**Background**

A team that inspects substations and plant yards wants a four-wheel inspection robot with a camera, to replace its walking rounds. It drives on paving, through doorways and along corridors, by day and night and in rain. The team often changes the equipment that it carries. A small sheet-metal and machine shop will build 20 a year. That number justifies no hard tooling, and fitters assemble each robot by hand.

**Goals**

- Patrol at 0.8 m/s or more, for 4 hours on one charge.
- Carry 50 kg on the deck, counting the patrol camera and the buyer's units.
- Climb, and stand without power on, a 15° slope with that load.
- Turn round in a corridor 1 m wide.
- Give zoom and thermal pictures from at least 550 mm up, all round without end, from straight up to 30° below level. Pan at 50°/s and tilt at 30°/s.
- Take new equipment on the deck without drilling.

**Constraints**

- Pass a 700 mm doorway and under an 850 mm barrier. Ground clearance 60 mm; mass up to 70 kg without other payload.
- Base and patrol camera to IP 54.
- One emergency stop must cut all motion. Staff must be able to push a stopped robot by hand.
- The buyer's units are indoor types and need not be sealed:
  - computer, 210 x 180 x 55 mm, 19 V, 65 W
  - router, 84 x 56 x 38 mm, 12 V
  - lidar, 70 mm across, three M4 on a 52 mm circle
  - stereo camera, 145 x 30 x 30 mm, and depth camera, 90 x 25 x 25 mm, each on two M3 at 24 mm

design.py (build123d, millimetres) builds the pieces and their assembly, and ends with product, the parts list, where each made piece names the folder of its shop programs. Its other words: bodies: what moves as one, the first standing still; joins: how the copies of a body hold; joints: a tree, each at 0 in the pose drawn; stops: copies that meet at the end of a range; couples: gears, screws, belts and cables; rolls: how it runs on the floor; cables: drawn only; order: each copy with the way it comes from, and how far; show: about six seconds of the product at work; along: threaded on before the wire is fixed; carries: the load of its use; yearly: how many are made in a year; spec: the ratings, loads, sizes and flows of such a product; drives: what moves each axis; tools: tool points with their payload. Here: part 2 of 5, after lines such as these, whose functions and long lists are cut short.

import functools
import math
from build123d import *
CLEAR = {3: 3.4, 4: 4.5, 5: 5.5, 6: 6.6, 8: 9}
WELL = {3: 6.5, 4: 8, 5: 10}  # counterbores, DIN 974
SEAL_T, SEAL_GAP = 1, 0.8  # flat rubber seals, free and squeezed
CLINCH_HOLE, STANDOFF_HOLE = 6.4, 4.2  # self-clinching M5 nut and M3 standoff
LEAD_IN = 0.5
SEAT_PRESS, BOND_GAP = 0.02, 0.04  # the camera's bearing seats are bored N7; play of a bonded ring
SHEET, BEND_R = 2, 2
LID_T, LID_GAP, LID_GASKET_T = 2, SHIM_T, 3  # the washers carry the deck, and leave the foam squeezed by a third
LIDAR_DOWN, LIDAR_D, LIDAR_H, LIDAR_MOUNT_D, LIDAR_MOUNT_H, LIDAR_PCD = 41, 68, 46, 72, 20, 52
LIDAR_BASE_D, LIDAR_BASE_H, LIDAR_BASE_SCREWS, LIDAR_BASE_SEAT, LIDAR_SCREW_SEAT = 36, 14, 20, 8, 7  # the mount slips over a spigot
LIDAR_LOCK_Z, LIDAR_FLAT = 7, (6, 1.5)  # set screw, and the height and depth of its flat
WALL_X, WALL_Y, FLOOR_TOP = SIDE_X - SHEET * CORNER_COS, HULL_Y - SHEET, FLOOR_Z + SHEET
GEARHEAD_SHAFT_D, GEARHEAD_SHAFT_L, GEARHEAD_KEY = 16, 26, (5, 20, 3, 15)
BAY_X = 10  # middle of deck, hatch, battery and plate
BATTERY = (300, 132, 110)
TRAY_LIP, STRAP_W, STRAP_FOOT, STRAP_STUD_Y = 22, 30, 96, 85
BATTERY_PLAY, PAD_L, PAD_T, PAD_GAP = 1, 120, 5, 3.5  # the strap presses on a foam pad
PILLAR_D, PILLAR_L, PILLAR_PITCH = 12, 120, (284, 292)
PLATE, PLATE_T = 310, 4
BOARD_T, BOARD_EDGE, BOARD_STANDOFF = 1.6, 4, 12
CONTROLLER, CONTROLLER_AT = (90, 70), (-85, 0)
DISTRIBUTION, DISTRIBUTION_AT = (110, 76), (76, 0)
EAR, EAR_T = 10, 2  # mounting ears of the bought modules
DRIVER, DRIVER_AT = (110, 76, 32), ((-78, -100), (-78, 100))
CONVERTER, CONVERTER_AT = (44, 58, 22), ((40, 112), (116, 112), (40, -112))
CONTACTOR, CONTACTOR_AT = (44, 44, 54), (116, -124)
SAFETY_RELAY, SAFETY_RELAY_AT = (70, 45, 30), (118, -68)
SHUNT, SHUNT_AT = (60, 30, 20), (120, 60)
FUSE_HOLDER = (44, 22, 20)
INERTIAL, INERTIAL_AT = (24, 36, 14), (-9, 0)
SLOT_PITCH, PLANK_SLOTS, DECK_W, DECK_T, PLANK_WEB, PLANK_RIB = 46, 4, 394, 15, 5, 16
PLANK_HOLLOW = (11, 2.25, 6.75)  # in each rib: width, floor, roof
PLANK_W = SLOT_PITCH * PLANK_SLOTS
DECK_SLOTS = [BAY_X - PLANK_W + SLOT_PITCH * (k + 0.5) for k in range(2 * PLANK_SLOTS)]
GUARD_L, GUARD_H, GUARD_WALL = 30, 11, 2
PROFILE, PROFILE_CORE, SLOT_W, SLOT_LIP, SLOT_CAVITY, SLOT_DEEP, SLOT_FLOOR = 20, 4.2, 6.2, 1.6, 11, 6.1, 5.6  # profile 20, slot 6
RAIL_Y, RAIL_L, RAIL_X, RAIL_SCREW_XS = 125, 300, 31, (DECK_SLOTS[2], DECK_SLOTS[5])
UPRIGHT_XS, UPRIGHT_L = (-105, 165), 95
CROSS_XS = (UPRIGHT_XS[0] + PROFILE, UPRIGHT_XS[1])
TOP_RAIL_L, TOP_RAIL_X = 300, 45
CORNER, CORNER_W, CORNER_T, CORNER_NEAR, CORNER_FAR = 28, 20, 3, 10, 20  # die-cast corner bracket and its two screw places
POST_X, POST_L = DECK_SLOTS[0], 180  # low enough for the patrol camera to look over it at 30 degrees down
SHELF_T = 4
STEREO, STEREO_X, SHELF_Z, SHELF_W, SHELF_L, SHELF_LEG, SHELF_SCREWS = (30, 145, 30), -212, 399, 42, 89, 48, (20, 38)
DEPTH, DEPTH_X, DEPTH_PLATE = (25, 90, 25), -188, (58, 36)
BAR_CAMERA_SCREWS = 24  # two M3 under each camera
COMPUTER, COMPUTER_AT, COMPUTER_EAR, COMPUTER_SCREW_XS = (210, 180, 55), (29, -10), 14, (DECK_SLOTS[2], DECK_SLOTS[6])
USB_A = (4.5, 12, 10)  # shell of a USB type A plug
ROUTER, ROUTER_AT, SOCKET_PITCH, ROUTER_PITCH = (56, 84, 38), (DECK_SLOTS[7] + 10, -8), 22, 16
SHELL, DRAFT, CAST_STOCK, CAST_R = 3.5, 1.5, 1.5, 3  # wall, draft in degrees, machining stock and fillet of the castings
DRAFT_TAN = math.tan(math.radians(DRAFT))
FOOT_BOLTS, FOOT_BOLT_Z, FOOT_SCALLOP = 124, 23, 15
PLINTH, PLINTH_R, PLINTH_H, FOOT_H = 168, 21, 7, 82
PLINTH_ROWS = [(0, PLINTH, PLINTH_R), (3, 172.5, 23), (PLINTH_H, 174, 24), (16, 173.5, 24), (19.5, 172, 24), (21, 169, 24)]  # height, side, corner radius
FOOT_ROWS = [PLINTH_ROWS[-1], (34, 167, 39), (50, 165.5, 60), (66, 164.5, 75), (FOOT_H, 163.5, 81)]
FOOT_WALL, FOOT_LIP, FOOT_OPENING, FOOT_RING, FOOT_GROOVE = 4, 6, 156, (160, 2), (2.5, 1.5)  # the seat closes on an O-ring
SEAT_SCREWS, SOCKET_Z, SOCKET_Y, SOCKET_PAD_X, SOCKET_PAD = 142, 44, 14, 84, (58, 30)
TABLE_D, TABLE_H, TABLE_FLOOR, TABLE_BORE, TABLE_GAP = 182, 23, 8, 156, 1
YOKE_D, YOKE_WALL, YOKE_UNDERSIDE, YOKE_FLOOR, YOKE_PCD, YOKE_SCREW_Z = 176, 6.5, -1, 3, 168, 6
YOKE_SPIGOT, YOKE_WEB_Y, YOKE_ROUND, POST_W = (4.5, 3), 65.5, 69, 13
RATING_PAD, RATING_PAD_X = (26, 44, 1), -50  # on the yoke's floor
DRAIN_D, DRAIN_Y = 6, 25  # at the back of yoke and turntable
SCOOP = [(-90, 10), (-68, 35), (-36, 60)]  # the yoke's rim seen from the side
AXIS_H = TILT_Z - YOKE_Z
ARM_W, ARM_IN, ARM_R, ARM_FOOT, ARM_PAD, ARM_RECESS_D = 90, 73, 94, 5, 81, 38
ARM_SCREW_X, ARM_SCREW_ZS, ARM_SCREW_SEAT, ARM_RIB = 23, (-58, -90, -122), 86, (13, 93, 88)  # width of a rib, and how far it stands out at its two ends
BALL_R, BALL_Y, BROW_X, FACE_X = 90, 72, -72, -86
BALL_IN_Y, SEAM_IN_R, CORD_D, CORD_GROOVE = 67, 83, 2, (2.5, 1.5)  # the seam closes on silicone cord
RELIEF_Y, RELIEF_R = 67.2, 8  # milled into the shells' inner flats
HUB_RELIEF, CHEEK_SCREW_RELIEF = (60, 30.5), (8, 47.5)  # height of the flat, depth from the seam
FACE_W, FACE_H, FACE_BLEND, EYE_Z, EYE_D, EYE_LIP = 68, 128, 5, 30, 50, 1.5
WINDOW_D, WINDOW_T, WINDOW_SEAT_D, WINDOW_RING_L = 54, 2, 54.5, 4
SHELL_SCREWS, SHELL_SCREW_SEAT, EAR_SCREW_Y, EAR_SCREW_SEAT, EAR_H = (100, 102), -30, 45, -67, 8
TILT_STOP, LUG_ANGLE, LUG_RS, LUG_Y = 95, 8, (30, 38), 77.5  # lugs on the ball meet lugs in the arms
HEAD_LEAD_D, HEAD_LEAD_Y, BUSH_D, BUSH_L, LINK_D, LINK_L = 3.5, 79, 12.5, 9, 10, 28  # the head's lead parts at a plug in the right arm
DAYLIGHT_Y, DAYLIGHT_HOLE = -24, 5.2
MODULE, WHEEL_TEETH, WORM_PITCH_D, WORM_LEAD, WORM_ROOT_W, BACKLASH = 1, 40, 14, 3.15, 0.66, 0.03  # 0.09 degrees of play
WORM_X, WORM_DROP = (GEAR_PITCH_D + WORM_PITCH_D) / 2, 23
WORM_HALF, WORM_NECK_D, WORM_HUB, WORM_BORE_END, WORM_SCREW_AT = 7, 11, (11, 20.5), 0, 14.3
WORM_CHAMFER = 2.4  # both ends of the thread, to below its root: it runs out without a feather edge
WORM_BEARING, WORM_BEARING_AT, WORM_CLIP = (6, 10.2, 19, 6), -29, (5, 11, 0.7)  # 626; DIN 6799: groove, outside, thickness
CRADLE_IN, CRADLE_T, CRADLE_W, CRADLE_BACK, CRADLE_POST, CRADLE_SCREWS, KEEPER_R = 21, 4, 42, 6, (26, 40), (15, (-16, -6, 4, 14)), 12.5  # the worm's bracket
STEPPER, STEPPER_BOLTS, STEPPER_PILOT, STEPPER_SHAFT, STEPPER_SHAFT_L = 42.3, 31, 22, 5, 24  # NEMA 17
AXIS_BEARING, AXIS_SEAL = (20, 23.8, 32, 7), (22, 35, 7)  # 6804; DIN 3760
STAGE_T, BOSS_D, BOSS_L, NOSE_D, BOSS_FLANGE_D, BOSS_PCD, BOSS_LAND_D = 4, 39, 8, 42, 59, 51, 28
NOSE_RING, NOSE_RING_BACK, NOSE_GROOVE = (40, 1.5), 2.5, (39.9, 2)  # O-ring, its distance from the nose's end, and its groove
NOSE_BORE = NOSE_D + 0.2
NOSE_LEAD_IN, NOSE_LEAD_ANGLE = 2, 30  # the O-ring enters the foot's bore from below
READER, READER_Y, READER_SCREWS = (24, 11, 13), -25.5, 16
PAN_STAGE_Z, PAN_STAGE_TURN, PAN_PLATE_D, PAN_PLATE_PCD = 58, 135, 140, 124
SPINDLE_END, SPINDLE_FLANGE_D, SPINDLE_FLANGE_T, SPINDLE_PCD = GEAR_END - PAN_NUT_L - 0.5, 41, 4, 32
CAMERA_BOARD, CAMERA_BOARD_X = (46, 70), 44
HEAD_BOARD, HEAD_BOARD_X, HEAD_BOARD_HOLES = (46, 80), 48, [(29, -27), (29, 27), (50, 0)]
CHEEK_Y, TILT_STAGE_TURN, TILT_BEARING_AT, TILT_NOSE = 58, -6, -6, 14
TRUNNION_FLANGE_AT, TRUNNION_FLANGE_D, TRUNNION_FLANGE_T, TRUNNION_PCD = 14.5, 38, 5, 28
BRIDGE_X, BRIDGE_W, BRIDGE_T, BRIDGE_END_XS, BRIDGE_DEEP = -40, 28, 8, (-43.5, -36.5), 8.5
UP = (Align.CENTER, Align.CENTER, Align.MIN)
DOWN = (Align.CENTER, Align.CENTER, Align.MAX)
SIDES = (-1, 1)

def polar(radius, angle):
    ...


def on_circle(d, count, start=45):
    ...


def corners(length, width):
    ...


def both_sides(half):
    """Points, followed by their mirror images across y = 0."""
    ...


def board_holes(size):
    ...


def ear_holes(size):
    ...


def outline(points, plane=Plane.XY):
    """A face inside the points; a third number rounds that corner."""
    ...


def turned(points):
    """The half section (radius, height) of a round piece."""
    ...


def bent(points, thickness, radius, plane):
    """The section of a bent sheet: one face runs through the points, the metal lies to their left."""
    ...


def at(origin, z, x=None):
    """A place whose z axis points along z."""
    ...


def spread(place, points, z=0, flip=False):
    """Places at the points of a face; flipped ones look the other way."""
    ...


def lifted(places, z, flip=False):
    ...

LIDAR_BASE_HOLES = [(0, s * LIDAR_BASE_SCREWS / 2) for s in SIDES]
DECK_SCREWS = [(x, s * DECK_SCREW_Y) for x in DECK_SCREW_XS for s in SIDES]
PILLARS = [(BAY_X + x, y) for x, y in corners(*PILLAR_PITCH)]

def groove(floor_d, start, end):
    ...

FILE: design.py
def make_gearmotor_shaft():
    radius, (width, length, deep, station) = GEARHEAD_SHAFT_D / 2 - 0.01, GEARHEAD_KEY
    with BuildPart() as shaft:
        revolve(turned([(0, -29.9), (radius, -29.9), (radius, GEARHEAD_SHAFT_L, LEAD_IN), (0, GEARHEAD_SHAFT_L)]), Axis.Z)
        with BuildSketch(Plane.YZ):  # its key
            with Locations((0, station)):
                SlotOverall(length, width, rotation=90)
        extrude(amount=GEARHEAD_SHAFT_D / 2 - deep + width)
    return shaft.part


# ---------------------------------------------------------------- battery and electronics
BATTERY_Z = FLOOR_TOP + SHEET
BATTERY_POSTS, BATTERY_POST_Z = (-30, 30), 85
MODULES = [(DRIVER, DRIVER_AT), (CONVERTER, CONVERTER_AT), (CONTACTOR, [CONTACTOR_AT]), (SAFETY_RELAY, [SAFETY_RELAY_AT]), (SHUNT, [SHUNT_AT]), (INERTIAL, [INERTIAL_AT])]
MODULE_SCREWS = [(spot[0] + x, spot[1] + y) for size, spots in MODULES for spot in spots for x, y in ear_holes(size)]
BOARD_SCREWS = [(spot[0] + x, spot[1] + y) for size, spot in ((CONTROLLER, CONTROLLER_AT), (DISTRIBUTION, DISTRIBUTION_AT)) for x, y in board_holes(size)]


def make_battery():
    with BuildPart() as pack:
        Box(*BATTERY, align=UP)
        fillet(pack.edges(), 4)
        with Locations(*[at((BATTERY[0] / 2, y, BATTERY_POST_Z), (1, 0, 0)) for y in BATTERY_POSTS]):
            Cylinder(8, 8, align=UP)  # covered terminals
    return pack.part


TRAY_X, STRAP_Y, STRAP_TOP = BATTERY[0] / 2 + SHEET + BATTERY_PLAY, BATTERY[1] / 2 + BATTERY_PLAY, SHEET + BATTERY[2] + PAD_GAP
TRAY_FOLD = ([(-TRAY_X, TRAY_LIP), (-TRAY_X, 0), (TRAY_X, 0), (TRAY_X, TRAY_LIP)], SHEET, BEND_R, Plane.XZ)
STRAP_FOLD = ([(-STRAP_FOOT, 0), (-STRAP_Y, 0), (-STRAP_Y, STRAP_TOP), (STRAP_Y, STRAP_TOP), (STRAP_Y, 0), (STRAP_FOOT, 0)], SHEET, BEND_R, Plane.YZ)


def make_battery_tray():
    with BuildPart() as tray:
        extrude(bent(*TRAY_FOLD), BATTERY[1] / 2 - 6, both=True)
        fillet(tray.edges().filter_by(Axis.X).group_by(Axis.Z)[-1], 4)
        with BuildSketch():
            with GridLocations(146, 0, 2, 1):
                RectangleRounded(116, 84, 10)
        extrude(amount=SHEET, mode=Mode.SUBTRACT)
    return tray.part


def make_battery_strap():
    with BuildPart() as strap:
        extrude(bent(*STRAP_FOLD), STRAP_W / 2, both=True)
        fillet(strap.edges().filter_by(Axis.Z).filter_by(lambda e: abs(e.center().Y) > STRAP_FOOT - 1), 4)
        with Locations(*[(0, s * STRAP_STUD_Y) for s in SIDES]):
            Hole(CLEAR[5] / 2)
    return strap.part


def make_battery_pad():
    with BuildPart() as pad:
        with BuildSketch():
            RectangleRounded(STRAP_W, PAD_L, 3)
        extrude(amount=PAD_T)
    return pad.part


PILLAR_OUTSIDE, PILLAR_THREAD = [(PILLAR_D / 2, 0, LEAD_IN), (PILLAR_D / 2, PILLAR_L, LEAD_IN)], 12


def make_pillar():
    with BuildPart() as pillar:
        revolve(turned([(0, 0), *PILLAR_OUTSIDE, (0, PILLAR_L)]), Axis.Z)
        with Locations(Pos(0, 0, PILLAR_L), Rot(180, 0, 0)):
            Hole(5 / 2, PILLAR_THREAD)
    return pillar.part


def make_electronics_plate():
    with BuildPart() as plate:
        with BuildSketch():
            RectangleRounded(PLATE, PLATE, 12)
            for spots, d in ((PILLARS, CLEAR[5]), (MODULE_SCREWS, 4), (BOARD_SCREWS, STANDOFF_HOLE)):
                with Locations(*[(x - BAY_X, y) for x, y in spots]):
                    Circle(d / 2, mode=Mode.SUBTRACT)
            for size, (x, y) in ((CONTROLLER, CONTROLLER_AT), (DISTRIBUTION, DISTRIBUTION_AT)):  # a window under each board; they are the plate's grips too
                with Locations((x - BAY_X, y)):
                    RectangleRounded(size[0] - 5 * BOARD_EDGE, size[1] - 3 * BOARD_EDGE, 12, mode=Mode.SUBTRACT)
        extrude(amount=PLATE_T)
    return plate.part


def board(size, holes=None):
    with BuildPart() as bare:
        with BuildSketch():
            Rectangle(*size)
            with Locations(*holes or board_holes(size)):
                Circle(3.2 / 2, mode=Mode.SUBTRACT)
        extrude(amount=BOARD_T)
    return bare.part


def make_controller_board():
    return board(CONTROLLER)


def make_distribution_board():
    return board(DISTRIBUTION)


def make_camera_board():
    return board(CAMERA_BOARD)


HEAD_BOARD_SPOTS = [(x - HEAD_BOARD_X, y) for x, y in HEAD_BOARD_HOLES]


def make_head_board():
    return board(HEAD_BOARD, HEAD_BOARD_SPOTS)


def module(size, fins=0):
    """A bought box that stands on two ears; cooling fins run along x."""
    with BuildPart() as box:
        Box(*size, align=UP)
        fillet(box.edges().filter_by(Axis.Z), 2)
        Box(size[0] + 2 * EAR, min(size[1] - 6, 30), EAR_T, align=UP)
        with Locations(*ear_holes(size)):
            Hole(CLEAR[4] / 2)
        if fins:
            with Locations((0, 0, size[2])):
                with GridLocations(0, 7, 1, fins):
                    Box(size[0], 4, 6, align=DOWN, mode=Mode.SUBTRACT)
    return box.part


def make_motor_driver():
    return module(DRIVER, 9)


def make_converter():
    return module(CONVERTER, 7)


def make_contactor():
    return module(CONTACTOR)


def make_safety_relay():
    return module(SAFETY_RELAY)


def make_shunt_regulator():
    return module(SHUNT, 3)


def make_fuse_holder():
    return module(FUSE_HOLDER)


def make_inertial_unit():
    return module(INERTIAL)


# ---------------------------------------------------------------- panel parts; the flange that lies on the seal is z = 0
STOP_RISE, STOP_HEAD, STOP_DEEP, BUTTON_DEEP, SWITCH_DEEP, FUSE_DEEP, GAUGE_DEEP = 35, 30, 47, 38, 42, 34, 26
SOCKET_BACK, SOCKET_FLANGE, SOCKET_FRONT, PLUG_L = 10, (22, 2.5), 11.5, 36
PANEL_GRIP = SEAL_GAP + LID_T


def round_part(*points):
    with BuildPart() as part:
        revolve(turned(points), Axis.Z)
    return part.part


def make_stop_body():
    return round_part((0, -13), (11, -13), (11, 0), (14.75, 0), (14.75, 11, 1), (9, 11), (9, 4), (0, 4))


def make_stop_head():
    with BuildPart() as head:
        revolve(outline([(0, 9), (8.95, 9), (8.95, 24), (STOP_HEAD / 2, 24, 1.5), (STOP_HEAD / 2, STOP_RISE, 8), (0, STOP_RISE)], Plane.XZ), Axis.Z)
    return head.part


def make_stop_contacts():
    with BuildPart() as block:
        with Locations((0, 0, -13)):
            Box(29.5, 29.5, 6, align=DOWN)
            Box(20, 38, STOP_DEEP - 13, align=DOWN)
    return block.part


def make_reset_button():
    return round_part((0, -BUTTON_DEEP), (9, -BUTTON_DEEP), (9, -13), (11, -13), (11, 0), (14.5, 0), (14.5, 3, 1), (9, 3), (9, 4.5, 0.5), (0, 4.5))


def make_main_switch():
    with BuildPart() as switch:  # it comes from behind
        Box(46, 46, SWITCH_DEEP, align=DOWN)
        fillet(switch.edges().filter_by(Axis.Z), 6)
        Cylinder(11, 9, align=UP)
        Box(6, 20, 17, align=UP)  # its handle
    return switch.part


def make_auxiliary_fuse():
    return round_part((0, -FUSE_DEEP), (6, -FUSE_DEEP), (6, -10), (8, -10), (8, 0), (11, 0), (11, 2.5), (8, 2.5), (8, 12, 1), (0, 12))


def make_charge_gauge():
    return round_part((0, -GAUGE_DEEP), (14, -GAUGE_DEEP), (14, 0), (18, 0), (18, 4, 1.5), (0, 4))


def make_socket():
    """Sealed M16 panel socket, fitted from the front."""
    across, high = SOCKET_FLANGE
    return round_part((0, -SOCKET_BACK), (8, -SOCKET_BACK, 0.5), (8, 0), (across / 2, 0), (across / 2, high), (8, high), (8, SOCKET_FRONT, 0.4), (6.6, SOCKET_FRONT), (6.6, 1), (0, 1))


def make_drain():
    """Breather and drain; its slotted thread points to -z and lets the water in at the floor's level."""
    with BuildPart() as plug:
        with BuildSketch():
            RegularPolygon(17 / 2, 6, major_radius=False)
        extrude(amount=7)
        Cylinder(6, 8, align=DOWN)
        Hole(2)
        with Locations((0, 0, -PANEL_GRIP)):
            Box(2, 12, 8, align=DOWN, mode=Mode.SUBTRACT)
    return plug.part


def make_drain_nut():
    with BuildPart() as nut:  # castellated toward the floor
        add(make_nut(12, 17, 4))
        Box(2, 20, 1.5, align=UP, mode=Mode.SUBTRACT)
    return nut.part


def make_socket_cap():
    return round_part((0, SOCKET_FRONT), (8, SOCKET_FRONT), (8, SOCKET_FLANGE[1]), (9.5, SOCKET_FLANGE[1]), (9.5, SOCKET_FRONT + 2.5, 1), (0, SOCKET_FRONT + 2.5))


def make_plug():
    """M16 cable plug, drawn in its socket's frame."""
    return round_part((0, 1.2), (6.45, 1.2), (6.45, SOCKET_FRONT), (8, SOCKET_FRONT), (8, 5.5), (9.5, 5.5), (9.5, 15), (8.5, 15), (8.5, 27), (5.5, 30), (5.5, PLUG_L), (0, PLUG_L))


def make_gland():
    with BuildPart() as gland:
        revolve(turned([(4, -8), (8, -8), (8, 0), (7.6, 0), (7.6, 5.5), (10.6, 5.5), (10.6, 25, 3), (4, 25)]), Axis.Z)
        with BuildSketch():
            RegularPolygon(19 / 2, 6, major_radius=False)
            Circle(4, mode=Mode.SUBTRACT)
        extrude(amount=3.5)
    return gland.part


# ---------------------------------------------------------------- deck and rack; profiles are sawn along z
T_SLOT = [(SLOT_W / 2, 0), (SLOT_W / 2, -SLOT_LIP), (SLOT_CAVITY / 2, -SLOT_LIP), (SLOT_CAVITY / 2, (SLOT_CAVITY - SLOT_FLOOR) / 2 - SLOT_DEEP), (SLOT_FLOOR / 2, -SLOT_DEEP)]
T_SLOT += [(-x, y) for x, y in T_SLOT[::-1]]
POST_THREAD, POST_SCREW_WAY = 14, 10.5
PLANK_XS = (BAY_X - PLANK_W / 2, BAY_X + PLANK_W / 2)


def profile_section():
    with BuildSketch() as section:
        RectangleRounded(PROFILE, PROFILE, 1.5)
        Circle(PROFILE_CORE / 2, mode=Mode.SUBTRACT)
        with PolarLocations(PROFILE / 2, 4):
            add(outline(T_SLOT), rotation=-90, mode=Mode.SUBTRACT)
    return section.sketch


def plank_section():
    """Four T-slots on ribs under a flat top, at y = DECK_T."""
    with BuildSketch() as section:
        with Locations((0, DECK_T - PLANK_WEB / 2)):
            Rectangle(PLANK_W, PLANK_WEB)
        with Locations((0, DECK_T / 2)):
            with GridLocations(SLOT_PITCH, 0, PLANK_SLOTS, 1):
                Rectangle(PLANK_RIB, DECK_T)
            with GridLocations(PLANK_W - 3, 0, 2, 1):
                Rectangle(3, DECK_T)
        with Locations((0, DECK_T)):
            with GridLocations(SLOT_PITCH, 0, PLANK_SLOTS, 1):
                add(outline(T_SLOT), mode=Mode.SUBTRACT)
        with Locations((0, PLANK_HOLLOW[1])):
            with GridLocations(SLOT_PITCH, 0, PLANK_SLOTS, 1):
                Rectangle(PLANK_HOLLOW[0], PLANK_HOLLOW[2] - PLANK_HOLLOW[1], align=(Align.CENTER, Align.MIN), mode=Mode.SUBTRACT)
    return section.sketch


def plank_holes(middle):
    return [(x - middle, y) for x, y in DECK_SCREWS if abs(x - middle) < PLANK_W / 2]


def plank(middle, post=False):
    with BuildPart() as slat:
        extrude(plank_section(), DECK_W / 2, both=True)
        with Locations(*[at((x, DECK_T, z), (0, 1, 0)) for x, z in plank_holes(middle)]):
            Hole(CLEAR[5] / 2, PLANK_WEB)
        if post:  # a screw rises from the rib's hollow into the post's core
            with Locations(at((POST_X - middle, 0, 0), (0, -1, 0))):
                CounterBoreHole(CLEAR[5] / 2, POST_SCREW_WAY / 2, PLANK_HOLLOW[2], DECK_T - SLOT_DEEP)
    return slat.part


def make_front_plank():
    return plank(PLANK_XS[0], post=True)


def make_rear_plank():
    return plank(PLANK_XS[1])


BASE_RAIL_BOLTS = [x - RAIL_X for x in RAIL_SCREW_XS]
MIDDLE_RAIL_BOLTS = [x - TOP_RAIL_X for x in CROSS_XS]
FRONT_CROSS_L, REAR_CROSS_L = 2 * RAIL_Y + PROFILE, 2 * RAIL_Y - PROFILE


def profile(length, bolts=(), tapped=0):
    with BuildPart() as bar:
        extrude(profile_section(), length / 2, both=True)
        for z in bolts:
            with Locations(at((0, PROFILE / 2, z), (0, 1, 0))):
                Hole(CLEAR[5] / 2)  # for a through bolt
        if tapped:
            with Locations(*[at((0, 0, s * length / 2), (0, 0, s)) for s in SIDES]):
                Hole(5 / 2, tapped)
    return bar.part


def make_base_rail():
    return profile(RAIL_L, BASE_RAIL_BOLTS)


def make_upright():
    return profile(UPRIGHT_L)


def make_front_cross_member():
    return profile(FRONT_CROSS_L)


def make_rear_cross_member():
    return profile(REAR_CROSS_L)


def make_top_rail():
    return profile(TOP_RAIL_L)


def make_middle_rail():
    return profile(TOP_RAIL_L, MIDDLE_RAIL_BOLTS)


def make_sensor_post():
    return profile(POST_L, tapped=POST_THREAD)


def make_corner_bracket():
    """Die-cast bracket 28 x 28 x 20 for profile 20; its legs lie along x and z."""
    with BuildPart() as bracket:
        extrude(outline([(0, 0), (CORNER, 0), (CORNER, CORNER_T + 1), (CORNER_T + 1, CORNER), (0, CORNER)], Plane.XZ), CORNER_W / 2, both=True)
        with Locations((CORNER_T, 0, CORNER_T)):
            Box(CORNER, CORNER_W - 4, CORNER, align=(Align.MIN, Align.CENTER, Align.MIN), mode=Mode.SUBTRACT)
        for plane in (Plane.XY, Plane((0, 0, 0), x_dir=(0, 0, 1), z_dir=(1, 0, 0))):
            with BuildSketch(plane):
                with Locations(((CORNER_NEAR + CORNER_FAR) / 2, 0)):
                    SlotCenterToCenter(CORNER_FAR - CORNER_NEAR, CLEAR[5])
            extrude(amount=CORNER_T, mode=Mode.SUBTRACT)
    return bracket.part


def make_corner_guard():
    """A round-edged cap on a front corner of the deck, which fills x > 0, y > 0, z < 0."""
    with BuildPart() as guard:
        edge = [(-GUARD_WALL, -GUARD_WALL, 3), (GUARD_L, -GUARD_WALL), (GUARD_L, 9, 3), (9, 9, 3), (9, GUARD_L, 3), (-GUARD_WALL, GUARD_L)]
        extrude(outline(edge, Plane.XY.offset(-GUARD_H)), GUARD_H + GUARD_WALL)
        fillet(guard.edges().group_by(Axis.Z)[-1], 1)
        Box(GUARD_L, GUARD_L, GUARD_H, align=(Align.MIN, Align.MIN, Align.MAX), mode=Mode.SUBTRACT)
    return guard.part


STEREO_HOLES = [(STEREO_X - POST_X + PROFILE / 2, s * BAR_CAMERA_SCREWS / 2) for s in SIDES]
DEPTH_HOLES = [(DEPTH_X - POST_X, s * BAR_CAMERA_SCREWS / 2) for s in SIDES]
SHELF_FOLD = ([(0, -SHELF_LEG), (0, 0), (-SHELF_L, 0)], SHELF_T, 4, Plane.XZ)


def make_stereo_shelf():
    """An angle on the post's front face, which is x = 0; the camera stands on z = 0."""
    with BuildPart() as shelf:
        extrude(bent(*SHELF_FOLD), SHELF_W / 2, both=True)
        fillet(shelf.edges().filter_by(Axis.Z).group_by(Axis.X)[0] + shelf.edges().filter_by(Axis.X).group_by(Axis.Z)[0], 4)
        with Locations(*STEREO_HOLES):
            Hole(CLEAR[3] / 2, SHELF_T)
        with Locations(*[at((0, 0, -z), (1, 0, 0)) for z in SHELF_SCREWS]):
            Hole(CLEAR[5] / 2, SHELF_T)
    return shelf.part


def make_depth_shelf():
    with BuildPart() as shelf:
        with BuildSketch():
            tip = PROFILE / 2 - DEPTH_PLATE[0]
            half = [(PROFILE / 2, PROFILE / 2, 2), (-PROFILE / 2 - 4, PROFILE / 2, 6), (tip + 20, DEPTH_PLATE[1] / 2, 6), (tip, DEPTH_PLATE[1] / 2, 4)]
            add(outline(both_sides(half)))
            Circle(CLEAR[5] / 2, mode=Mode.SUBTRACT)
            with Locations(*DEPTH_HOLES):
                Circle(CLEAR[3] / 2, mode=Mode.SUBTRACT)
        extrude(amount=SHELF_T)
    return shelf.part


# ---------------------------------------------------------------- sensors and computer, bought
def bar_camera(size, radius, glass, lenses=()):
    """The case of a bar camera that looks along -x and stands on z = 0, or its dark front."""
    front = Plane.YZ.offset(-size[0] / 2)
    with BuildPart() as camera:
        with BuildSketch(front):
            with Locations((0, size[2] / 2)):
                RectangleRounded(size[1] - 3 * glass, size[2] - 3 * glass, radius - 1.5 * glass)
        extrude(amount=1.5 if glass else size[0])
        if glass:
            with Locations(*[at((-size[0] / 2, y * size[1], size[2] / 2), (-1, 0, 0)) for y in lenses]):
                Hole(4.5, 0.5)
        else:
            with BuildSketch(front):
                with Locations((0, size[2] / 2)):
                    RectangleRounded(size[1] - 3, size[2] - 3, radius - 1.5)
            extrude(amount=1.5, mode=Mode.SUBTRACT)
            with Locations(*spread(Location(), [(0, s * BAR_CAMERA_SCREWS / 2) for s in SIDES], 0, True)):
                Hole(3 / 2, 5)
    return camera.part


def make_stereo_camera():
    return bar_camera(STEREO, 4.5, False)


def make_stereo_camera_front():
    return bar_camera(STEREO, 4.5, True, (-0.4, 0.4))


def make_depth_camera():
    return bar_camera(DEPTH, 12, False)


def make_depth_camera_front():
    return bar_camera(DEPTH, 12, True, (-0.36, -0.12, 0.12, 0.36))


LIDAR_MOUNT_OUTSIDE = [(LIDAR_MOUNT_D / 2, 0, LEAD_IN), (LIDAR_MOUNT_D / 2, LIDAR_MOUNT_H, 1.5)]
LIDAR_MOUNT_INSIDE = [(LIDAR_BASE_D / 2, LIDAR_MOUNT_H, LEAD_IN), (LIDAR_BASE_D / 2, 0, LEAD_IN)]
LIDAR_BASE_OUTSIDE = [(LIDAR_BASE_D / 2 - 0.1, 0, LEAD_IN), (LIDAR_BASE_D / 2 - 0.1, LIDAR_BASE_H, 1)]
LIDAR_LEAD_Z, LIDAR_LEAD_L = 7, 30


def make_lidar_base():
    """Screwed to the hood from outside; the flat faces up the slope."""
    with BuildPart() as base:
        revolve(turned([(0, 0), *LIDAR_BASE_OUTSIDE, (0, LIDAR_BASE_H)]), Axis.Z)
        with Locations(*spread(Location(), LIDAR_BASE_HOLES, LIDAR_BASE_H)):
            CounterBoreHole(CLEAR[5] / 2, WELL[5] / 2, LIDAR_BASE_H - LIDAR_BASE_SEAT)
        with Locations((LIDAR_BASE_D / 2 - LIDAR_FLAT[1], 0, LIDAR_LOCK_Z)):
            Box(2 * LIDAR_FLAT[1], LIDAR_BASE_D, LIDAR_FLAT[0], align=(Align.MIN, Align.CENTER, Align.CENTER), mode=Mode.SUBTRACT)
    return base.part


def make_lidar_mount():
    with BuildPart() as mount:
        revolve(turned(LIDAR_MOUNT_OUTSIDE + LIDAR_MOUNT_INSIDE), Axis.Z)
        with Locations(*spread(Location(), on_circle(LIDAR_PCD, 3, 0), 0, True)):
            CounterBoreHole(CLEAR[4] / 2, WELL[4] / 2, LIDAR_SCREW_SEAT)
        with Locations(at((-LIDAR_MOUNT_D / 2, 0, LIDAR_LOCK_Z), (-1, 0, 0))):  # for the set screw
            Hole(5 / 2, LIDAR_MOUNT_D / 2)
    return mount.part


def make_lidar():
    with BuildPart() as lidar:
        Cylinder(LIDAR_D / 2 + 1, LIDAR_H * 0.4, align=UP)
        with BuildSketch(Plane.XZ):  # the optical cover with its low dome
            with BuildLine():
                Polyline((0, LIDAR_H), (0, 0), (LIDAR_D / 2, 0), (LIDAR_D / 2 - 2, LIDAR_H - 4))
                TangentArc((0, LIDAR_H), (LIDAR_D / 2 - 2, LIDAR_H - 4), tangent=(1, 0))
            cover = make_face()
            fillet(cover.vertices().sort_by(Axis.X)[-2], 4)
        revolve(axis=Axis.Z)
        with Locations(at((2 - LIDAR_D / 2, 0, LIDAR_LEAD_Z), (-1, 0, 0))):
            Cone(6.5, 4, LIDAR_LEAD_L + 2, align=UP)  # strain relief
        with Locations(*spread(Location(), on_circle(LIDAR_PCD, 3, 0), 0, True)):
            Hole(4 / 2, 10)
    return lidar.part


COMPUTER_HOLES = [(x - COMPUTER_AT[0], s * (COMPUTER[1] / 2 + COMPUTER_EAR - 6)) for x in COMPUTER_SCREW_XS for s in SIDES]
ROUTER_HOLES = [(DECK_SLOTS[7] - ROUTER_AT[0], s * (ROUTER[1] / 2 + 7)) for s in SIDES]
ANTENNA_AT, ANTENNA_H = (-4, -2), 40


def make_computer():
    with BuildPart() as computer:
        Box(*COMPUTER, align=UP)
        fillet(computer.edges().filter_by(Axis.Z), 8)
        chamfer(computer.edges().group_by(Axis.Z)[-1], 2)
        Box(COMPUTER[0] - 1, COMPUTER[1] + 2 * COMPUTER_EAR, CORNER_T, align=UP)  # base with its ears
        with Locations(*COMPUTER_HOLES):
            Hole(CLEAR[5] / 2)
        with BuildSketch(Plane.XZ.offset(COMPUTER[1] / 2)):  # vents
            with Locations((0, COMPUTER[2] * 0.58)):
                with GridLocations(12, 11, 15, 3):
                    Rectangle(8, 7)
        extrude(amount=-2, mode=Mode.SUBTRACT)
        with Locations((-COMPUTER[0] / 2, 0, COMPUTER[2] / 2)):  # sockets in front and on the right
            with GridLocations(0, SOCKET_PITCH, 1, 7):
                Box(6, 14, 9, mode=Mode.SUBTRACT)
        with Locations((0, COMPUTER[1] / 2, COMPUTER[2] / 2)):
            with GridLocations(SOCKET_PITCH, 0, 5, 1):
                Box(14, 6, 12, mode=Mode.SUBTRACT)
    return computer.part


def make_router():
    with BuildPart() as router:
        Box(*ROUTER, align=UP)
        fillet(router.edges().filter_by(Axis.Z), 6)
        with Locations((ROUTER_HOLES[0][0], 0)):
            Box(18, ROUTER[1] + 28, CORNER_T, align=UP)  # ears
        with Locations(*ROUTER_HOLES):
            Hole(CLEAR[5] / 2)
        with Locations((*ANTENNA_AT, ROUTER[2])):
            Box(USB_A[0] - 0.06, USB_A[1] + 0.5, USB_A[2], align=DOWN, mode=Mode.SUBTRACT)  # its springs grip the plug
        with Locations((0, ROUTER[1] / 2, ROUTER[2] / 2)):  # sockets on the right, where 80 mm are free for plugs and fingers
            with GridLocations(ROUTER_PITCH, 0, 3, 1):
                Box(13, 6, 12, mode=Mode.SUBTRACT)
    return router.part


def make_radio_stick():
    with BuildPart() as stick:
        Box(12, 22, ANTENNA_H, align=UP)
        fillet(stick.edges().filter_by(Axis.Z), 4)
        Box(*USB_A, align=DOWN)
    return stick.part


# ---------------------------------------------------------------- camera castings, in sand for a lot of twenty; stock is what the mill takes off
FOOT_BOLT_HOLES, SEAT_SCREW_HOLES = corners(FOOT_BOLTS, FOOT_BOLTS), corners(SEAT_SCREWS, SEAT_SCREWS)
PAN_PLATE_SCREWS, PAN_BOSS_D, CAST_THREAD = on_circle(PAN_PLATE_PCD, 3, 15), 11, 12
FOOT_SPOT_D, SOCKET_SPOT_D, SOCKET_SPOT_DEEP = 12, 24, 2.5  # spot faces
PAN_BOSS_Z, FOOT_COLLAR = PAN_STAGE_Z + STAGE_T, (54, 6.5)
SOCKET_SEATS = [at((SOCKET_PAD_X, s * SOCKET_Y, SOCKET_Z), (1, 0, 0)) for s in SIDES]


def drafted(sketch, height, widen=False):
    """A sketch drawn along its normal, with the castings' draft."""
    with BuildPart() as body:
        extrude(sketch, height, taper=-DRAFT if widen else DRAFT)
    return body.part


def radial_slots(radius, length, width, z, angles=(45, 135, 225, 315)):
    """Round-ended bars that run outward from points on a circle."""
    with BuildSketch(Plane.XY.offset(z)) as slots:
        with Locations(*[Location(polar(radius + length / 2, angle), angle) for angle in angles]):
            SlotCenterToCenter(length, width)
    return slots.sketch


def square_to_round(rows, wall=0, ruled=False):
    with BuildPart() as body:
        for z, side, radius in rows:
            with BuildSketch(Plane.XY.offset(z)):
                RectangleRounded(side - 2 * wall, side - 2 * wall, radius - wall)
        loft(ruled=ruled)
    return body.part


def foot_outside(stock):
    """A plinth with a rounded edge; square below and round above, with a scallop down each corner to its bolt."""
    with BuildPart() as foot:
        add([square_to_round(PLINTH_ROWS, ruled=True), square_to_round(FOOT_ROWS)])
        if stock:
            add([square_to_round([(-stock, PLINTH - stock, PLINTH_R), PLINTH_ROWS[0]]), square_to_round([FOOT_ROWS[-1], (FOOT_H + stock, FOOT_ROWS[-1][1] - 0.2, FOOT_ROWS[-1][2])])])
        with BuildSketch(Plane.XY.offset(PLINTH_ROWS[3][0])) as pad:  # for the sockets
            with Locations((SOCKET_PAD_X + SOCKET_SPOT_DEEP - 10, 0)):
                RectangleRounded(20, SOCKET_PAD[0], 4)
        add(drafted(pad.sketch, SOCKET_Z + SOCKET_PAD[1] / 2 - PLINTH_ROWS[3][0]))
        add(drafted(radial_slots(math.hypot(*FOOT_BOLT_HOLES[0]), 30, FOOT_SCALLOP, FOOT_BOLT_Z + CAST_STOCK), FOOT_H, True), mode=Mode.SUBTRACT)
    return foot.part


def foot_room(stock):
    """What the core leaves free."""
    top = FOOT_H - FOOT_WALL
    with BuildPart() as room:
        add(square_to_round([(FOOT_LIP, PLINTH + 1.5, 24), *FOOT_ROWS[:-1], (top, *FOOT_ROWS[-1][1:])], FOOT_WALL))
        fillet(room.edges().group_by(Axis.Z)[-1], CAST_R)
        add(drafted(radial_slots(math.hypot(*FOOT_BOLT_HOLES[0]), 30, FOOT_SCALLOP + 2 * FOOT_WALL - 1, 0), FOOT_H, True), mode=Mode.SUBTRACT)
        with Locations((0, 0, -stock)):
            Cone(FOOT_OPENING / 2 + stock * DRAFT_TAN, FOOT_OPENING / 2 - FOOT_LIP * DRAFT_TAN, FOOT_LIP + stock, align=UP)
        with Locations((FOOT_OPENING / 2 - 0.5, 0, FOOT_LIP)):  # behind the sockets
            Box(10, SOCKET_PAD[0], FOOT_H, align=(Align.MIN, Align.CENTER, Align.MIN), mode=Mode.SUBTRACT)
        with Locations(*[(x, y, PAN_BOSS_Z - stock) for x, y in PAN_PLATE_SCREWS]):
            Cone(PAN_BOSS_D / 2, PAN_BOSS_D / 2 + 1, top - PAN_BOSS_Z + stock, align=UP, mode=Mode.SUBTRACT)
        with Locations((0, 0, FOOT_H - FOOT_COLLAR[1])):
            Cone(FOOT_COLLAR[0] / 2 - 2, FOOT_COLLAR[0] / 2 + 3, FOOT_COLLAR[1] - FOOT_WALL, align=UP, mode=Mode.SUBTRACT)
    return room.part

def make_camera_foot():
    groove_d = sum(FOOT_RING)
    with BuildPart() as foot:
        add(foot_outside(0))
        add([foot_room(0), make_sleeve(groove_d - FOOT_GROOVE[0], groove_d + FOOT_GROOVE[0], 0, FOOT_GROOVE[1])], mode=Mode.SUBTRACT)
        with Locations((0, 0, FOOT_H)):
            Hole(NOSE_BORE / 2, FOOT_COLLAR[1])
            with Locations(*FOOT_BOLT_HOLES):
                CounterBoreHole(CLEAR[5] / 2, FOOT_SPOT_D / 2, FOOT_H - FOOT_BOLT_Z)
        with Locations((0, 0, FOOT_H - FOOT_COLLAR[1])):  # lead-in
            Cone(NOSE_BORE / 2 + NOSE_LEAD_IN * math.tan(math.radians(NOSE_LEAD_ANGLE)), NOSE_BORE / 2, NOSE_LEAD_IN, align=UP, mode=Mode.SUBTRACT)
        with Locations(*lifted(SOCKET_SEATS, SOCKET_SPOT_DEEP)):
            CounterBoreHole(16 / 2, SOCKET_SPOT_D / 2, SOCKET_SPOT_DEEP, SOCKET_BACK + 2)
        with Locations(*spread(Location(), SEAT_SCREW_HOLES, 0, True), *spread(Location(), PAN_PLATE_SCREWS, PAN_BOSS_Z, True)):
            Hole(4 / 2, CAST_THREAD)
    return foot.part


YOKE_SCREWS = on_circle(YOKE_PCD, 4)
ARM_SCREWS = [(s * ARM_SCREW_X, z) for s in SIDES for z in ARM_SCREW_ZS]
TRUNNION_SCREWS = on_circle(TRUNNION_PCD, 3, 90)
TRUNNION_SCREW_SEAT, TRUNNION_PLAY = 88.5, 0.1
YOKE_GROOVE, POST_TOP_Z, SPIGOT_D = 8.5, AXIS_H + ARM_SCREW_ZS[0] + 7, TABLE_BORE - 0.2
DRAINS = [(YOKE_D / 2 + 5, s * DRAIN_Y) for s in SIDES]
YOKE_DRAINS, YOKE_DRAIN_L = [(x, y, YOKE_FLOOR + DRAIN_D / 2 + 0.2) for x, y in DRAINS], 22


def plan_of(length, width, radius, *spots, z=0):
    with BuildSketch(Plane.XY.offset(z)) as plan:
        with Locations(*spots or [(0, 0)]):
            RectangleRounded(length, width, radius)
    return plan.sketch


def yoke_casting(stock):
    """A cup, scooped out in front and behind, with two posts at each side for an arm. z = 0 lies on the turntable."""
    rise = POST_TOP_Z - YOKE_FLOOR
    with BuildPart() as bowl:
        wall, web = ([(half, YOKE_FLOOR, CAST_R), (half + rise * DRAFT_TAN, POST_TOP_Z)] for half in (YOKE_D / 2 - YOKE_WALL, YOKE_WEB_Y))
        revolve(outline([(0, YOKE_FLOOR), *wall, (0, POST_TOP_Z)], Plane.XZ), Axis.Z)
        extrude(outline(web + [(-y, *rest) for y, *rest in web[::-1]], Plane.YZ), YOKE_D, both=True, mode=Mode.INTERSECT)
        add(drafted(radial_slots(YOKE_PCD / 2, 10, YOKE_GROOVE + 2 * SHELL + 5, YOKE_FLOOR), rise), mode=Mode.SUBTRACT)
    with BuildPart() as yoke:
        with BuildSketch(Plane.XZ):
            with BuildLine():
                ThreePointArc(*SCOOP)
                Line(SCOOP[-1], (0, SCOOP[-1][1]))
                Polyline((0, 0), (SCOOP[0][0], 0), SCOOP[0])
                mirror(about=Plane.YZ)
            make_face()
        extrude(amount=YOKE_D, both=True)
        add(drafted(plan_of(ARM_W + 2, 40, 1, *[(0, s * (ARM_IN + 19.5)) for s in SIDES], z=YOKE_FLOOR), rise, True), mode=Mode.SUBTRACT)  # rebates for the arms
        add(drafted(plan_of(POST_W + 2 * rise * DRAFT_TAN, 22, 3, *corners(2 * ARM_SCREW_X, 2 * (ARM_PAD - 3)), z=YOKE_FLOOR), rise))
        with Locations((0, HEAD_LEAD_Y, YOKE_FLOOR)):  # for the bush
            Cone(BUSH_D / 2 + 5, BUSH_D / 2 + 4, BUSH_L - YOKE_FLOOR, align=UP)
        Cone(YOKE_D / 2, YOKE_D / 2 - POST_TOP_Z * DRAFT_TAN, POST_TOP_Z, align=UP, mode=Mode.INTERSECT)
        add(bowl.part, mode=Mode.SUBTRACT)
        with BuildPart(mode=Mode.SUBTRACT):  # room for the ball's flat sides
            with Locations((0, 0, AXIS_H)):
                Cylinder(YOKE_ROUND, YOKE_D, rotation=(90, 0, 0))
            add(drafted(plan_of(YOKE_D, 2 * ARM_IN, 1, z=AXIS_H - YOKE_ROUND), YOKE_ROUND, True), mode=Mode.INTERSECT)
        add(drafted(radial_slots(YOKE_PCD / 2, 10, YOKE_GROOVE, YOKE_SCREW_Z + 1), rise, True), mode=Mode.SUBTRACT)  # a groove down to each screw
        add(drafted(plan_of(*RATING_PAD[:2], 2, (RATING_PAD_X, 0), z=YOKE_FLOOR), RATING_PAD[2]))
        inner, spigot = SPIGOT_D / 2 - YOKE_SPIGOT[0], SPIGOT_D / 2 + stock  # the underside, with its spigot in the turntable
        flange = [(spigot + 0.2, -stock), (YOKE_D / 2 - 0.2, -stock), (YOKE_D / 2, 0)] if stock else [(spigot, 0)]
        revolve(turned([(0, 0), (0, YOKE_UNDERSIDE), (inner - 0.5, YOKE_UNDERSIDE), (inner, -YOKE_SPIGOT[1]), (spigot, -YOKE_SPIGOT[1]), *flange]), Axis.Z)
    return yoke.part


def make_yoke():
    with BuildPart() as yoke:
        add(yoke_casting(0))
        with Locations(*[(0, s * (ARM_PAD + 10), BUSH_L + 1) for s in SIDES]):  # the posts' faces
            Box(2 * ARM_SCREW_X + 20, 20, AXIS_H, align=UP, mode=Mode.SUBTRACT)
        with Locations(*[at((x, s * ARM_PAD, AXIS_H + z), (0, s, 0)) for x, z in ARM_SCREWS for s in SIDES]):
            Hole(4 / 2, ARM_PAD - YOKE_WEB_Y + 1)
        with Locations(*spread(Location(), YOKE_SCREWS, YOKE_SCREW_Z + 1)):
            CounterBoreHole(CLEAR[4] / 2, WELL[4] / 2, 1)
        with Locations((0, HEAD_LEAD_Y, BUSH_L)):
            Hole(BUSH_D / 2, BUSH_L + YOKE_SPIGOT[1])
        with Locations(*[at(spot, (1, 0, 0)) for spot in YOKE_DRAINS]):
            Hole(DRAIN_D / 2, YOKE_DRAIN_L)
    return yoke.part


ARM_FLANGE_Y = CHEEK_Y + TRUNNION_FLANGE_AT + TRUNNION_FLANGE_T


def arm_plan(wall):
    """The arm's outline on its open face. The tilt axis is z, and y is up."""
    low, half = ARM_FOOT - AXIS_H + wall, ARM_W / 2 - wall
    with BuildSketch(Plane.XY.offset(ARM_IN)) as plan:
        with BuildLine():
            Polyline((-half, 0), (-half, low), (half, low), (half, 0))
            CenterArc((0, 0), half, 0, 180)
        make_face()
        fillet(plan.vertices().group_by(Axis.Y)[0], 7 - wall)
    return plan.sketch


def arm_column(wall):
    """A column with a domed head."""
    with BuildPart() as column:
        with BuildSketch():
            with BuildLine():
                Polyline((0, ARM_R - wall), (0, -AXIS_H), (ARM_R - wall, -AXIS_H), (ARM_R - wall, 0))
                CenterArc((0, 0), ARM_R - wall, 0, 90)
            make_face()
        revolve(axis=Axis.Y)
    return column.part


def arm_outside():
    width, inner, outer = ARM_RIB
    envelope = drafted(arm_plan(0), ARM_R - ARM_IN + 1)
    with BuildPart() as ribs:  # a flat-topped rib from each screw to the edge
        for x, y in ARM_SCREWS:
            with BuildSketch(Plane.XY.offset(ARM_PAD - 2)):
                with Locations((x + math.copysign(15, x), y)):
                    SlotCenterToCenter(30, width + 2)
            extrude(amount=inner - ARM_PAD + 2, taper=5)
        roof = [(ARM_W / 2, ARM_IN), (ARM_W / 2, outer), (ARM_SCREW_X, inner)]
        extrude(outline(roof + [(-x, z) for x, z in roof[::-1]], Plane.XZ), AXIS_H, both=True, mode=Mode.INTERSECT)
        add(envelope, mode=Mode.INTERSECT)
    with BuildPart() as arm:
        add(arm_column(0))
        add(envelope, mode=Mode.INTERSECT)
        fillet(arm.edges().filter_by(lambda edge: edge.bounding_box().min.Z > ARM_IN + 1 and (edge @ 0.5).Y > 1 - AXIS_H and
                                     (abs((edge @ 0.5).X) > ARM_W / 2 - 4 or (edge @ 0.5).Y > 30 or (edge @ 0.5).Y < ARM_FOOT - AXIS_H + 3)), 3)
        add(ribs.part)
    return arm.part


def arm_room(stock):
    """What the core leaves free."""
    with BuildPart() as room:
        add([drafted(arm_plan(SHELL), ARM_R - ARM_IN), drafted(plan_of(2 * ARM_SCREW_X + 22, 20, 1, (0, ARM_FOOT - AXIS_H), z=ARM_IN), ARM_R - ARM_IN)])
        add(arm_column(SHELL), mode=Mode.INTERSECT)
        with Locations((0, 0, TRUNNION_SCREW_SEAT - SHELL)):  # under the recess
            Cone(ARM_RECESS_D / 2 + 2, ARM_RECESS_D / 2 + 8, 6, align=UP, mode=Mode.SUBTRACT)
        add(drafted(radial_slots(TRUNNION_PCD / 2, 5, 8, ARM_IN + 1, (90, 210, 330)), ARM_R - ARM_IN, True), mode=Mode.SUBTRACT)  # they centre and carry the trunnion
        with Locations(*[(x, y, ARM_PAD - stock) for x, y in ARM_SCREWS]):
            Cone(5.5, 6.5, 12 + stock, align=UP, mode=Mode.SUBTRACT)
        face = [polar(radius, 90 - TILT_STOP - LUG_ANGLE) for radius in (LUG_RS[0] - 2, ARM_W / 2)]
        for s in SIDES:  # the tilt's stops
            lug = [(s * x, y) for x, y in face] + [(s * x, y - 6) for x, y in face[::-1]]
            add(drafted(outline(lug, Plane.XY.offset(ARM_IN + 1)), ARM_R - ARM_IN, True), mode=Mode.SUBTRACT)
    return room.part


def make_yoke_arm():
    with BuildPart() as arm:
        add(arm_outside())
        add(arm_room(0), mode=Mode.SUBTRACT)
        Cylinder((TRUNNION_FLANGE_D + TRUNNION_PLAY) / 2, ARM_FLANGE_Y, align=UP, mode=Mode.SUBTRACT)
        with Locations((0, 0, ARM_R)):
            Hole(ARM_RECESS_D / 2, ARM_R - TRUNNION_SCREW_SEAT)
            with Locations(*TRUNNION_SCREWS):
                Hole(CLEAR[3] / 2)
            with Locations(*ARM_SCREWS):
                CounterBoreHole(CLEAR[4] / 2, WELL[4] / 2, ARM_R - ARM_SCREW_SEAT)
    return arm.part


SHELL_SCREW_SPOTS, EAR_SPOTS = corners(*SHELL_SCREWS), [(s * EAR_SCREW_Y, 0) for s in SIDES]
FACE = Plane((FACE_X, 0, 0), x_dir=(0, 1, 0), z_dir=(1, 0, 0))  # its y is up, its z runs into the head
FACE_T, BRIDGE_FRONT = EYE_LIP + WINDOW_T + WINDOW_RING_L, BRIDGE_X - BRIDGE_W / 2
CORD_R, CORD_Y = (BALL_R + SEAM_IN_R) / 2, CHEEK_Y + TILT_NOSE - NOSE_RING_BACK


def ball(radius, flat, start, end):
    """The part of the head between two values of x; its flat sides have draft from the seam."""
    narrow = flat - 2 * BALL_R * DRAFT_TAN
    with BuildPart() as body:
        Sphere(radius, rotation=(90, 0, 0))
        extrude(outline(both_sides([(-2 * BALL_R, narrow), (0, flat), (2 * BALL_R, narrow)])), BALL_R + 1, both=True, mode=Mode.INTERSECT)
        with Locations(((start + end) / 2, 0, 0)):
            Box(end - start, 3 * BALL_R, 3 * BALL_R, mode=Mode.INTERSECT)
    return body.part


def face_pad(wall, front):
    """The raised oval that holds the two windows."""
    with BuildPart() as pad:
        for depth in (front, 34):
            with BuildSketch(FACE.offset(depth)):
                SlotOverall(FACE_H + depth / 4 - 2 * wall, FACE_W + depth / 4 - 2 * wall, rotation=90)
        loft()
        if wall:
            fillet(pad.edges().group_by(Axis.X)[0], CAST_R)
    return pad.part


def stop_lugs(side):
    """On the flats of the front (-1) or rear (1) shell, from the seam on.."""
    lug = [(0, LUG_RS[0] - 0.3), *[polar(radius, 90 - side * LUG_ANGLE) for radius in LUG_RS], (0, LUG_RS[1])]
    with BuildPart() as lugs:
        for s in SIDES:
            extrude(outline(lug, Plane.XZ.offset(s * BALL_IN_Y)), s * (LUG_Y - BALL_IN_Y))
    return lugs.part


def shell_room(side, stock, depth):
    """The room in the front (-1) or rear (1) shell."""
    seam = Plane((-side * stock, 0, 0), x_dir=(0, 1, 0), z_dir=(side, 0, 0))
    with BuildPart() as room:
        add(ball(BALL_R - SHELL, BALL_IN_Y, *sorted((-side * stock, side * depth))))
        with Locations(seam):
            Cone(SEAM_IN_R, SEAM_IN_R - BALL_R * DRAFT_TAN, BALL_R, align=UP, mode=Mode.INTERSECT)
        angles = [math.degrees(math.atan2(z, y)) for y, z in SHELL_SCREW_SPOTS]
        add(seam * drafted(radial_slots(math.hypot(*SHELL_SCREW_SPOTS[0]), 25, 8.5, 0, angles), BALL_R, True), mode=Mode.SUBTRACT)
    return room.part


def front_outside(stock):
    with BuildPart() as shell:
        add(ball(BALL_R, BALL_Y, BROW_X, stock))
        fillet(shell.edges().group_by(Axis.X)[0], 2 * FACE_BLEND)
        add(face_pad(0, 0))
        fillet(shell.edges(Select.NEW), FACE_BLEND)
        fillet(shell.edges().group_by(Axis.X)[0], 4)
        with Locations(*[at((BROW_X + 2, y, z), (-1, 0, 0)) for y, z in EAR_SPOTS]):
            Cone(9.5, 6.5, EAR_H + 2, align=UP)
        add(stop_lugs(-1))
    return shell.part


def front_room(stock):
    with BuildPart() as room:
        add([shell_room(-1, stock, -BROW_X - SHELL), face_pad(SHELL, FACE_T)])
        with Locations(*[at((BRIDGE_FRONT + stock, y, z), (-1, 0, 0)) for y, z in EAR_SPOTS]):  # they carry the bridge, and take its heat to the shell
            Cone(6, 7, BRIDGE_FRONT + stock - BROW_X, align=UP, mode=Mode.SUBTRACT)
    return room.part


def rear_outside(stock):
    with BuildPart() as shell:
        add([ball(BALL_R, BALL_Y, -stock, BALL_R + 1), stop_lugs(1)])
    return shell.part


def shell_relief(side, height, depth):
    """Room in both flats of the front (-1) or rear (1) shell for what stands on the cheeks.."""
    with BuildPart() as relief:
        with BuildSketch(Plane.YZ):
            with Locations(*[(s * (RELIEF_Y - RELIEF_R), 0) for s in SIDES]):
                SlotCenterToCenter(height, 2 * RELIEF_R, rotation=90)
        extrude(amount=side * depth)
    return relief.part


def make_front_shell():
    with BuildPart() as shell:
        add(front_outside(0))
        add(front_room(0), mode=Mode.SUBTRACT)
        for relief in (HUB_RELIEF, CHEEK_SCREW_RELIEF):
            add(shell_relief(-1, *relief), mode=Mode.SUBTRACT)
        with Locations(*[at((FACE_X + FACE_T, 0, s * EYE_Z), (1, 0, 0)) for s in SIDES]):
            CounterBoreHole(EYE_D / 2, WINDOW_SEAT_D / 2, WINDOW_T + WINDOW_RING_L, FACE_T)
        with Locations(at((FACE_X, DAYLIGHT_Y, 0), (-1, 0, 0))):
            Hole(DAYLIGHT_HOLE / 2, FACE_T)
        for spots, seat in ((SHELL_SCREW_SPOTS, SHELL_SCREW_SEAT), (EAR_SPOTS, EAR_SCREW_SEAT)):
            with Locations(*[at((FACE_X, y, z), (-1, 0, 0)) for y, z in spots]):
                CounterBoreHole(CLEAR[3] / 2, WELL[3] / 2, seat - FACE_X)
        Cylinder(NOSE_BORE / 2, 2 * BALL_R, rotation=(90, 0, 0), mode=Mode.SUBTRACT)
    return shell.part


def cord_line(end):
    """The way of the upper cord in the seam, as (y, z); it ends at the height end."""
    corner = (CORD_Y, math.sqrt(CORD_R ** 2 - CORD_Y ** 2))
    with BuildLine() as line:
        Line((CORD_Y, end), corner)
        ThreePointArc(corner, (0, CORD_R), (-corner[0], corner[1]))
        Line((-corner[0], corner[1]), (-CORD_Y, end))
        fillet(line.vertices().group_by(Axis.Y)[-1], 6)
    return line.wire()


def make_rear_shell():
    with BuildPart() as shell:
        add(rear_outside(0))
        add(shell_room(1, 0, BALL_R), mode=Mode.SUBTRACT)
        add(shell_relief(1, *HUB_RELIEF), mode=Mode.SUBTRACT)
        with BuildSketch(Plane.YZ):  # for the cords
            for inset, mode in ((-CORD_GROOVE[0] / 2, Mode.ADD), (CORD_GROOVE[0] / 2, Mode.SUBTRACT)):
                add(cord_plan(inset), mode=mode)
        extrude(amount=CORD_GROOVE[1], mode=Mode.SUBTRACT)
        with Locations(*[at((0, y, z), (-1, 0, 0)) for y, z in SHELL_SCREW_SPOTS]):
            Hole(3 / 2, CAST_THREAD)
        Cylinder(NOSE_BORE / 2, 2 * BALL_R, rotation=(90, 0, 0), mode=Mode.SUBTRACT)
    return shell.part


def cord_plan(inset):
    """What lies inside the cords' groove, as (y, z)."""
    with BuildSketch() as plan:
        Circle(CORD_R - inset)
        Rectangle(2 * (CORD_Y - inset), 2 * BALL_R, mode=Mode.INTERSECT)
        fillet(plan.vertices().filter_by(lambda corner: abs(corner.X) > 1), 6 - inset)
    return plan.sketch


def make_seam_cord():
    """One of the two."""
    line = cord_line(NOSE_BORE / 2 + 0.1)
    with BuildPart() as cord:
        with BuildSketch(Plane(line @ 0, z_dir=line % 0)):
            Circle(CORD_D / 2)
        sweep(path=line)
    return cord.part


def make_head_socket():
    """M8 socket on the slip ring's lead."""
    return round_part((0, 0), (LINK_D / 2, 0, LEAD_IN), (LINK_D / 2, LINK_L, LEAD_IN), (4, LINK_L), (4, LINK_L - 7), (0, LINK_L - 7))


def make_head_plug():
    return round_part((0, LINK_L - 6), (4, LINK_L - 6), (4, LINK_L), (LINK_D / 2, LINK_L, LEAD_IN), (LINK_D / 2, 2 * LINK_L - 8), (3, 2 * LINK_L), (0, 2 * LINK_L))


TABLE_THREAD, TABLE_EYE, TABLE_NOTCH, TABLE_DRAIN_L = 10, 20, 12, 23
TABLE_DRAINS = [(x, y, TABLE_FLOOR + DRAIN_D / 2 + 0.2) for x, y in DRAINS]
TABLE_OUTSIDE = [(TABLE_D / 2, 0, 2), (TABLE_D / 2, TABLE_H - 6), (YOKE_D / 2, TABLE_H)]
TABLE_INSIDE = [(TABLE_BORE / 2, TABLE_H, LEAD_IN), (TABLE_BORE / 2, TABLE_FLOOR), (TABLE_EYE / 2, TABLE_FLOOR, 1), (TABLE_EYE / 2, SPINDLE_FLANGE_T)]
TABLE_RECESS = [(SPINDLE_FLANGE_D / 2, SPINDLE_FLANGE_T), (SPINDLE_FLANGE_D / 2, 0, LEAD_IN)]  # it centres on the spindle's flange


def make_turntable():
    with BuildPart() as table:
        revolve(turned(TABLE_OUTSIDE + TABLE_INSIDE + TABLE_RECESS), Axis.Z)
        with Locations(*[(x, y, TABLE_H) for x, y in YOKE_SCREWS]):
            Hole(4 / 2, TABLE_THREAD)
        with Locations(*on_circle(SPINDLE_PCD, 4)):
            Hole(CLEAR[4] / 2)
        with Locations((0, HEAD_LEAD_Y, TABLE_H)):  # the head's lead rises here
            Hole(TABLE_NOTCH / 2, TABLE_H - TABLE_FLOOR - 1)
        with Locations(*[at(spot, (1, 0, 0)) for spot in TABLE_DRAINS]):
            Hole(DRAIN_D / 2, TABLE_DRAIN_L)
    return table.part


def make_window():
    with BuildPart() as window:
        Cylinder(WINDOW_D / 2, WINDOW_T, align=UP)
    return window.part


# ---------------------------------------------------------------- worm stage of pan and tilt
CRADLE_HOLES = [(CRADLE_SCREWS[0], y) for y in CRADLE_SCREWS[1]]
READER_HOLES = [(s * READER_SCREWS / 2, READER_Y - 0.5) for s in SIDES]
STAGE_TAPS = [(on_circle(BOSS_PCD, 4), 3), (READER_HOLES, 3), ([(WORM_X + x, y) for x, y in CRADLE_HOLES], 4)]
KEEPERS = [(0, s * KEEPER_R) for s in SIDES]
WORM_TIP_R, WORM_ROOT_R = WORM_PITCH_D / 2 + MODULE, WORM_PITCH_D / 2 - 1.25 * MODULE
WORM_SHOULDER, WORM_END = WORM_BEARING_AT + WORM_BEARING[3], WORM_BEARING_AT - 3
WORM_JOURNAL = [(WORM_BEARING[0] / 2, WORM_END, 0.3), (WORM_BEARING[0] / 2, WORM_SHOULDER), (4.5, WORM_SHOULDER), (4.5, 1 - CRADLE_IN), (WORM_NECK_D / 2, 1 - CRADLE_IN, LEAD_IN),
                (WORM_NECK_D / 2, -WORM_HALF), (WORM_TIP_R, -WORM_HALF, WORM_CHAMFER)]
WORM_BODY = [(WORM_TIP_R, WORM_HALF, WORM_CHAMFER), (WORM_NECK_D / 2, WORM_HALF), (WORM_NECK_D / 2, WORM_HUB[0]), (WORM_PITCH_D / 2, WORM_HUB[0]), (WORM_PITCH_D / 2, WORM_HUB[1], LEAD_IN)]
WORM_BORE, BOSS_SEAT_R = STEPPER_SHAFT + 0.02, (AXIS_BEARING[2] - SEAT_PRESS) / 2


def make_worm():
    """Single start, right-handed; the mesh lies at z = 0 and the motor's shaft enters at the top."""
    first, reach = -3 * WORM_LEAD, WORM_TIP_R + 0.2
    flank = WORM_ROOT_W / 2 + (reach - WORM_ROOT_R) * math.tan(math.radians(20))
    with BuildPart() as turn:
        with BuildLine():
            helix = Helix(WORM_LEAD, WORM_LEAD, WORM_PITCH_D / 2)
        sweep(outline([(WORM_ROOT_R, -WORM_ROOT_W / 2), (reach, -flank), (reach, flank), (WORM_ROOT_R, WORM_ROOT_W / 2)], Plane.XZ), helix, is_frenet=True)
    with BuildPart() as worm:
        revolve(turned([(0, WORM_END), *WORM_JOURNAL, *WORM_BODY, (0, WORM_HUB[1])]).rotate(Axis.Z, 90), Axis.Z)
        for k in range(6):
            add(Pos(0, 0, first + k * WORM_LEAD) * turn.part, mode=Mode.SUBTRACT)
        revolve(groove(WORM_CLIP[0], WORM_BEARING_AT - WORM_CLIP[2] - 0.05, WORM_BEARING_AT), Axis.Z, mode=Mode.SUBTRACT)
        with Locations((0, 0, WORM_HUB[1])):
            CounterSinkHole(WORM_BORE / 2, WORM_BORE / 2 + 0.3, WORM_HUB[1] - WORM_BORE_END, 90)
        with Locations(at((WORM_PITCH_D / 2, 0, WORM_SCREW_AT), (1, 0, 0))):
            Hole(3 / 2, WORM_PITCH_D / 2)
    return worm.part
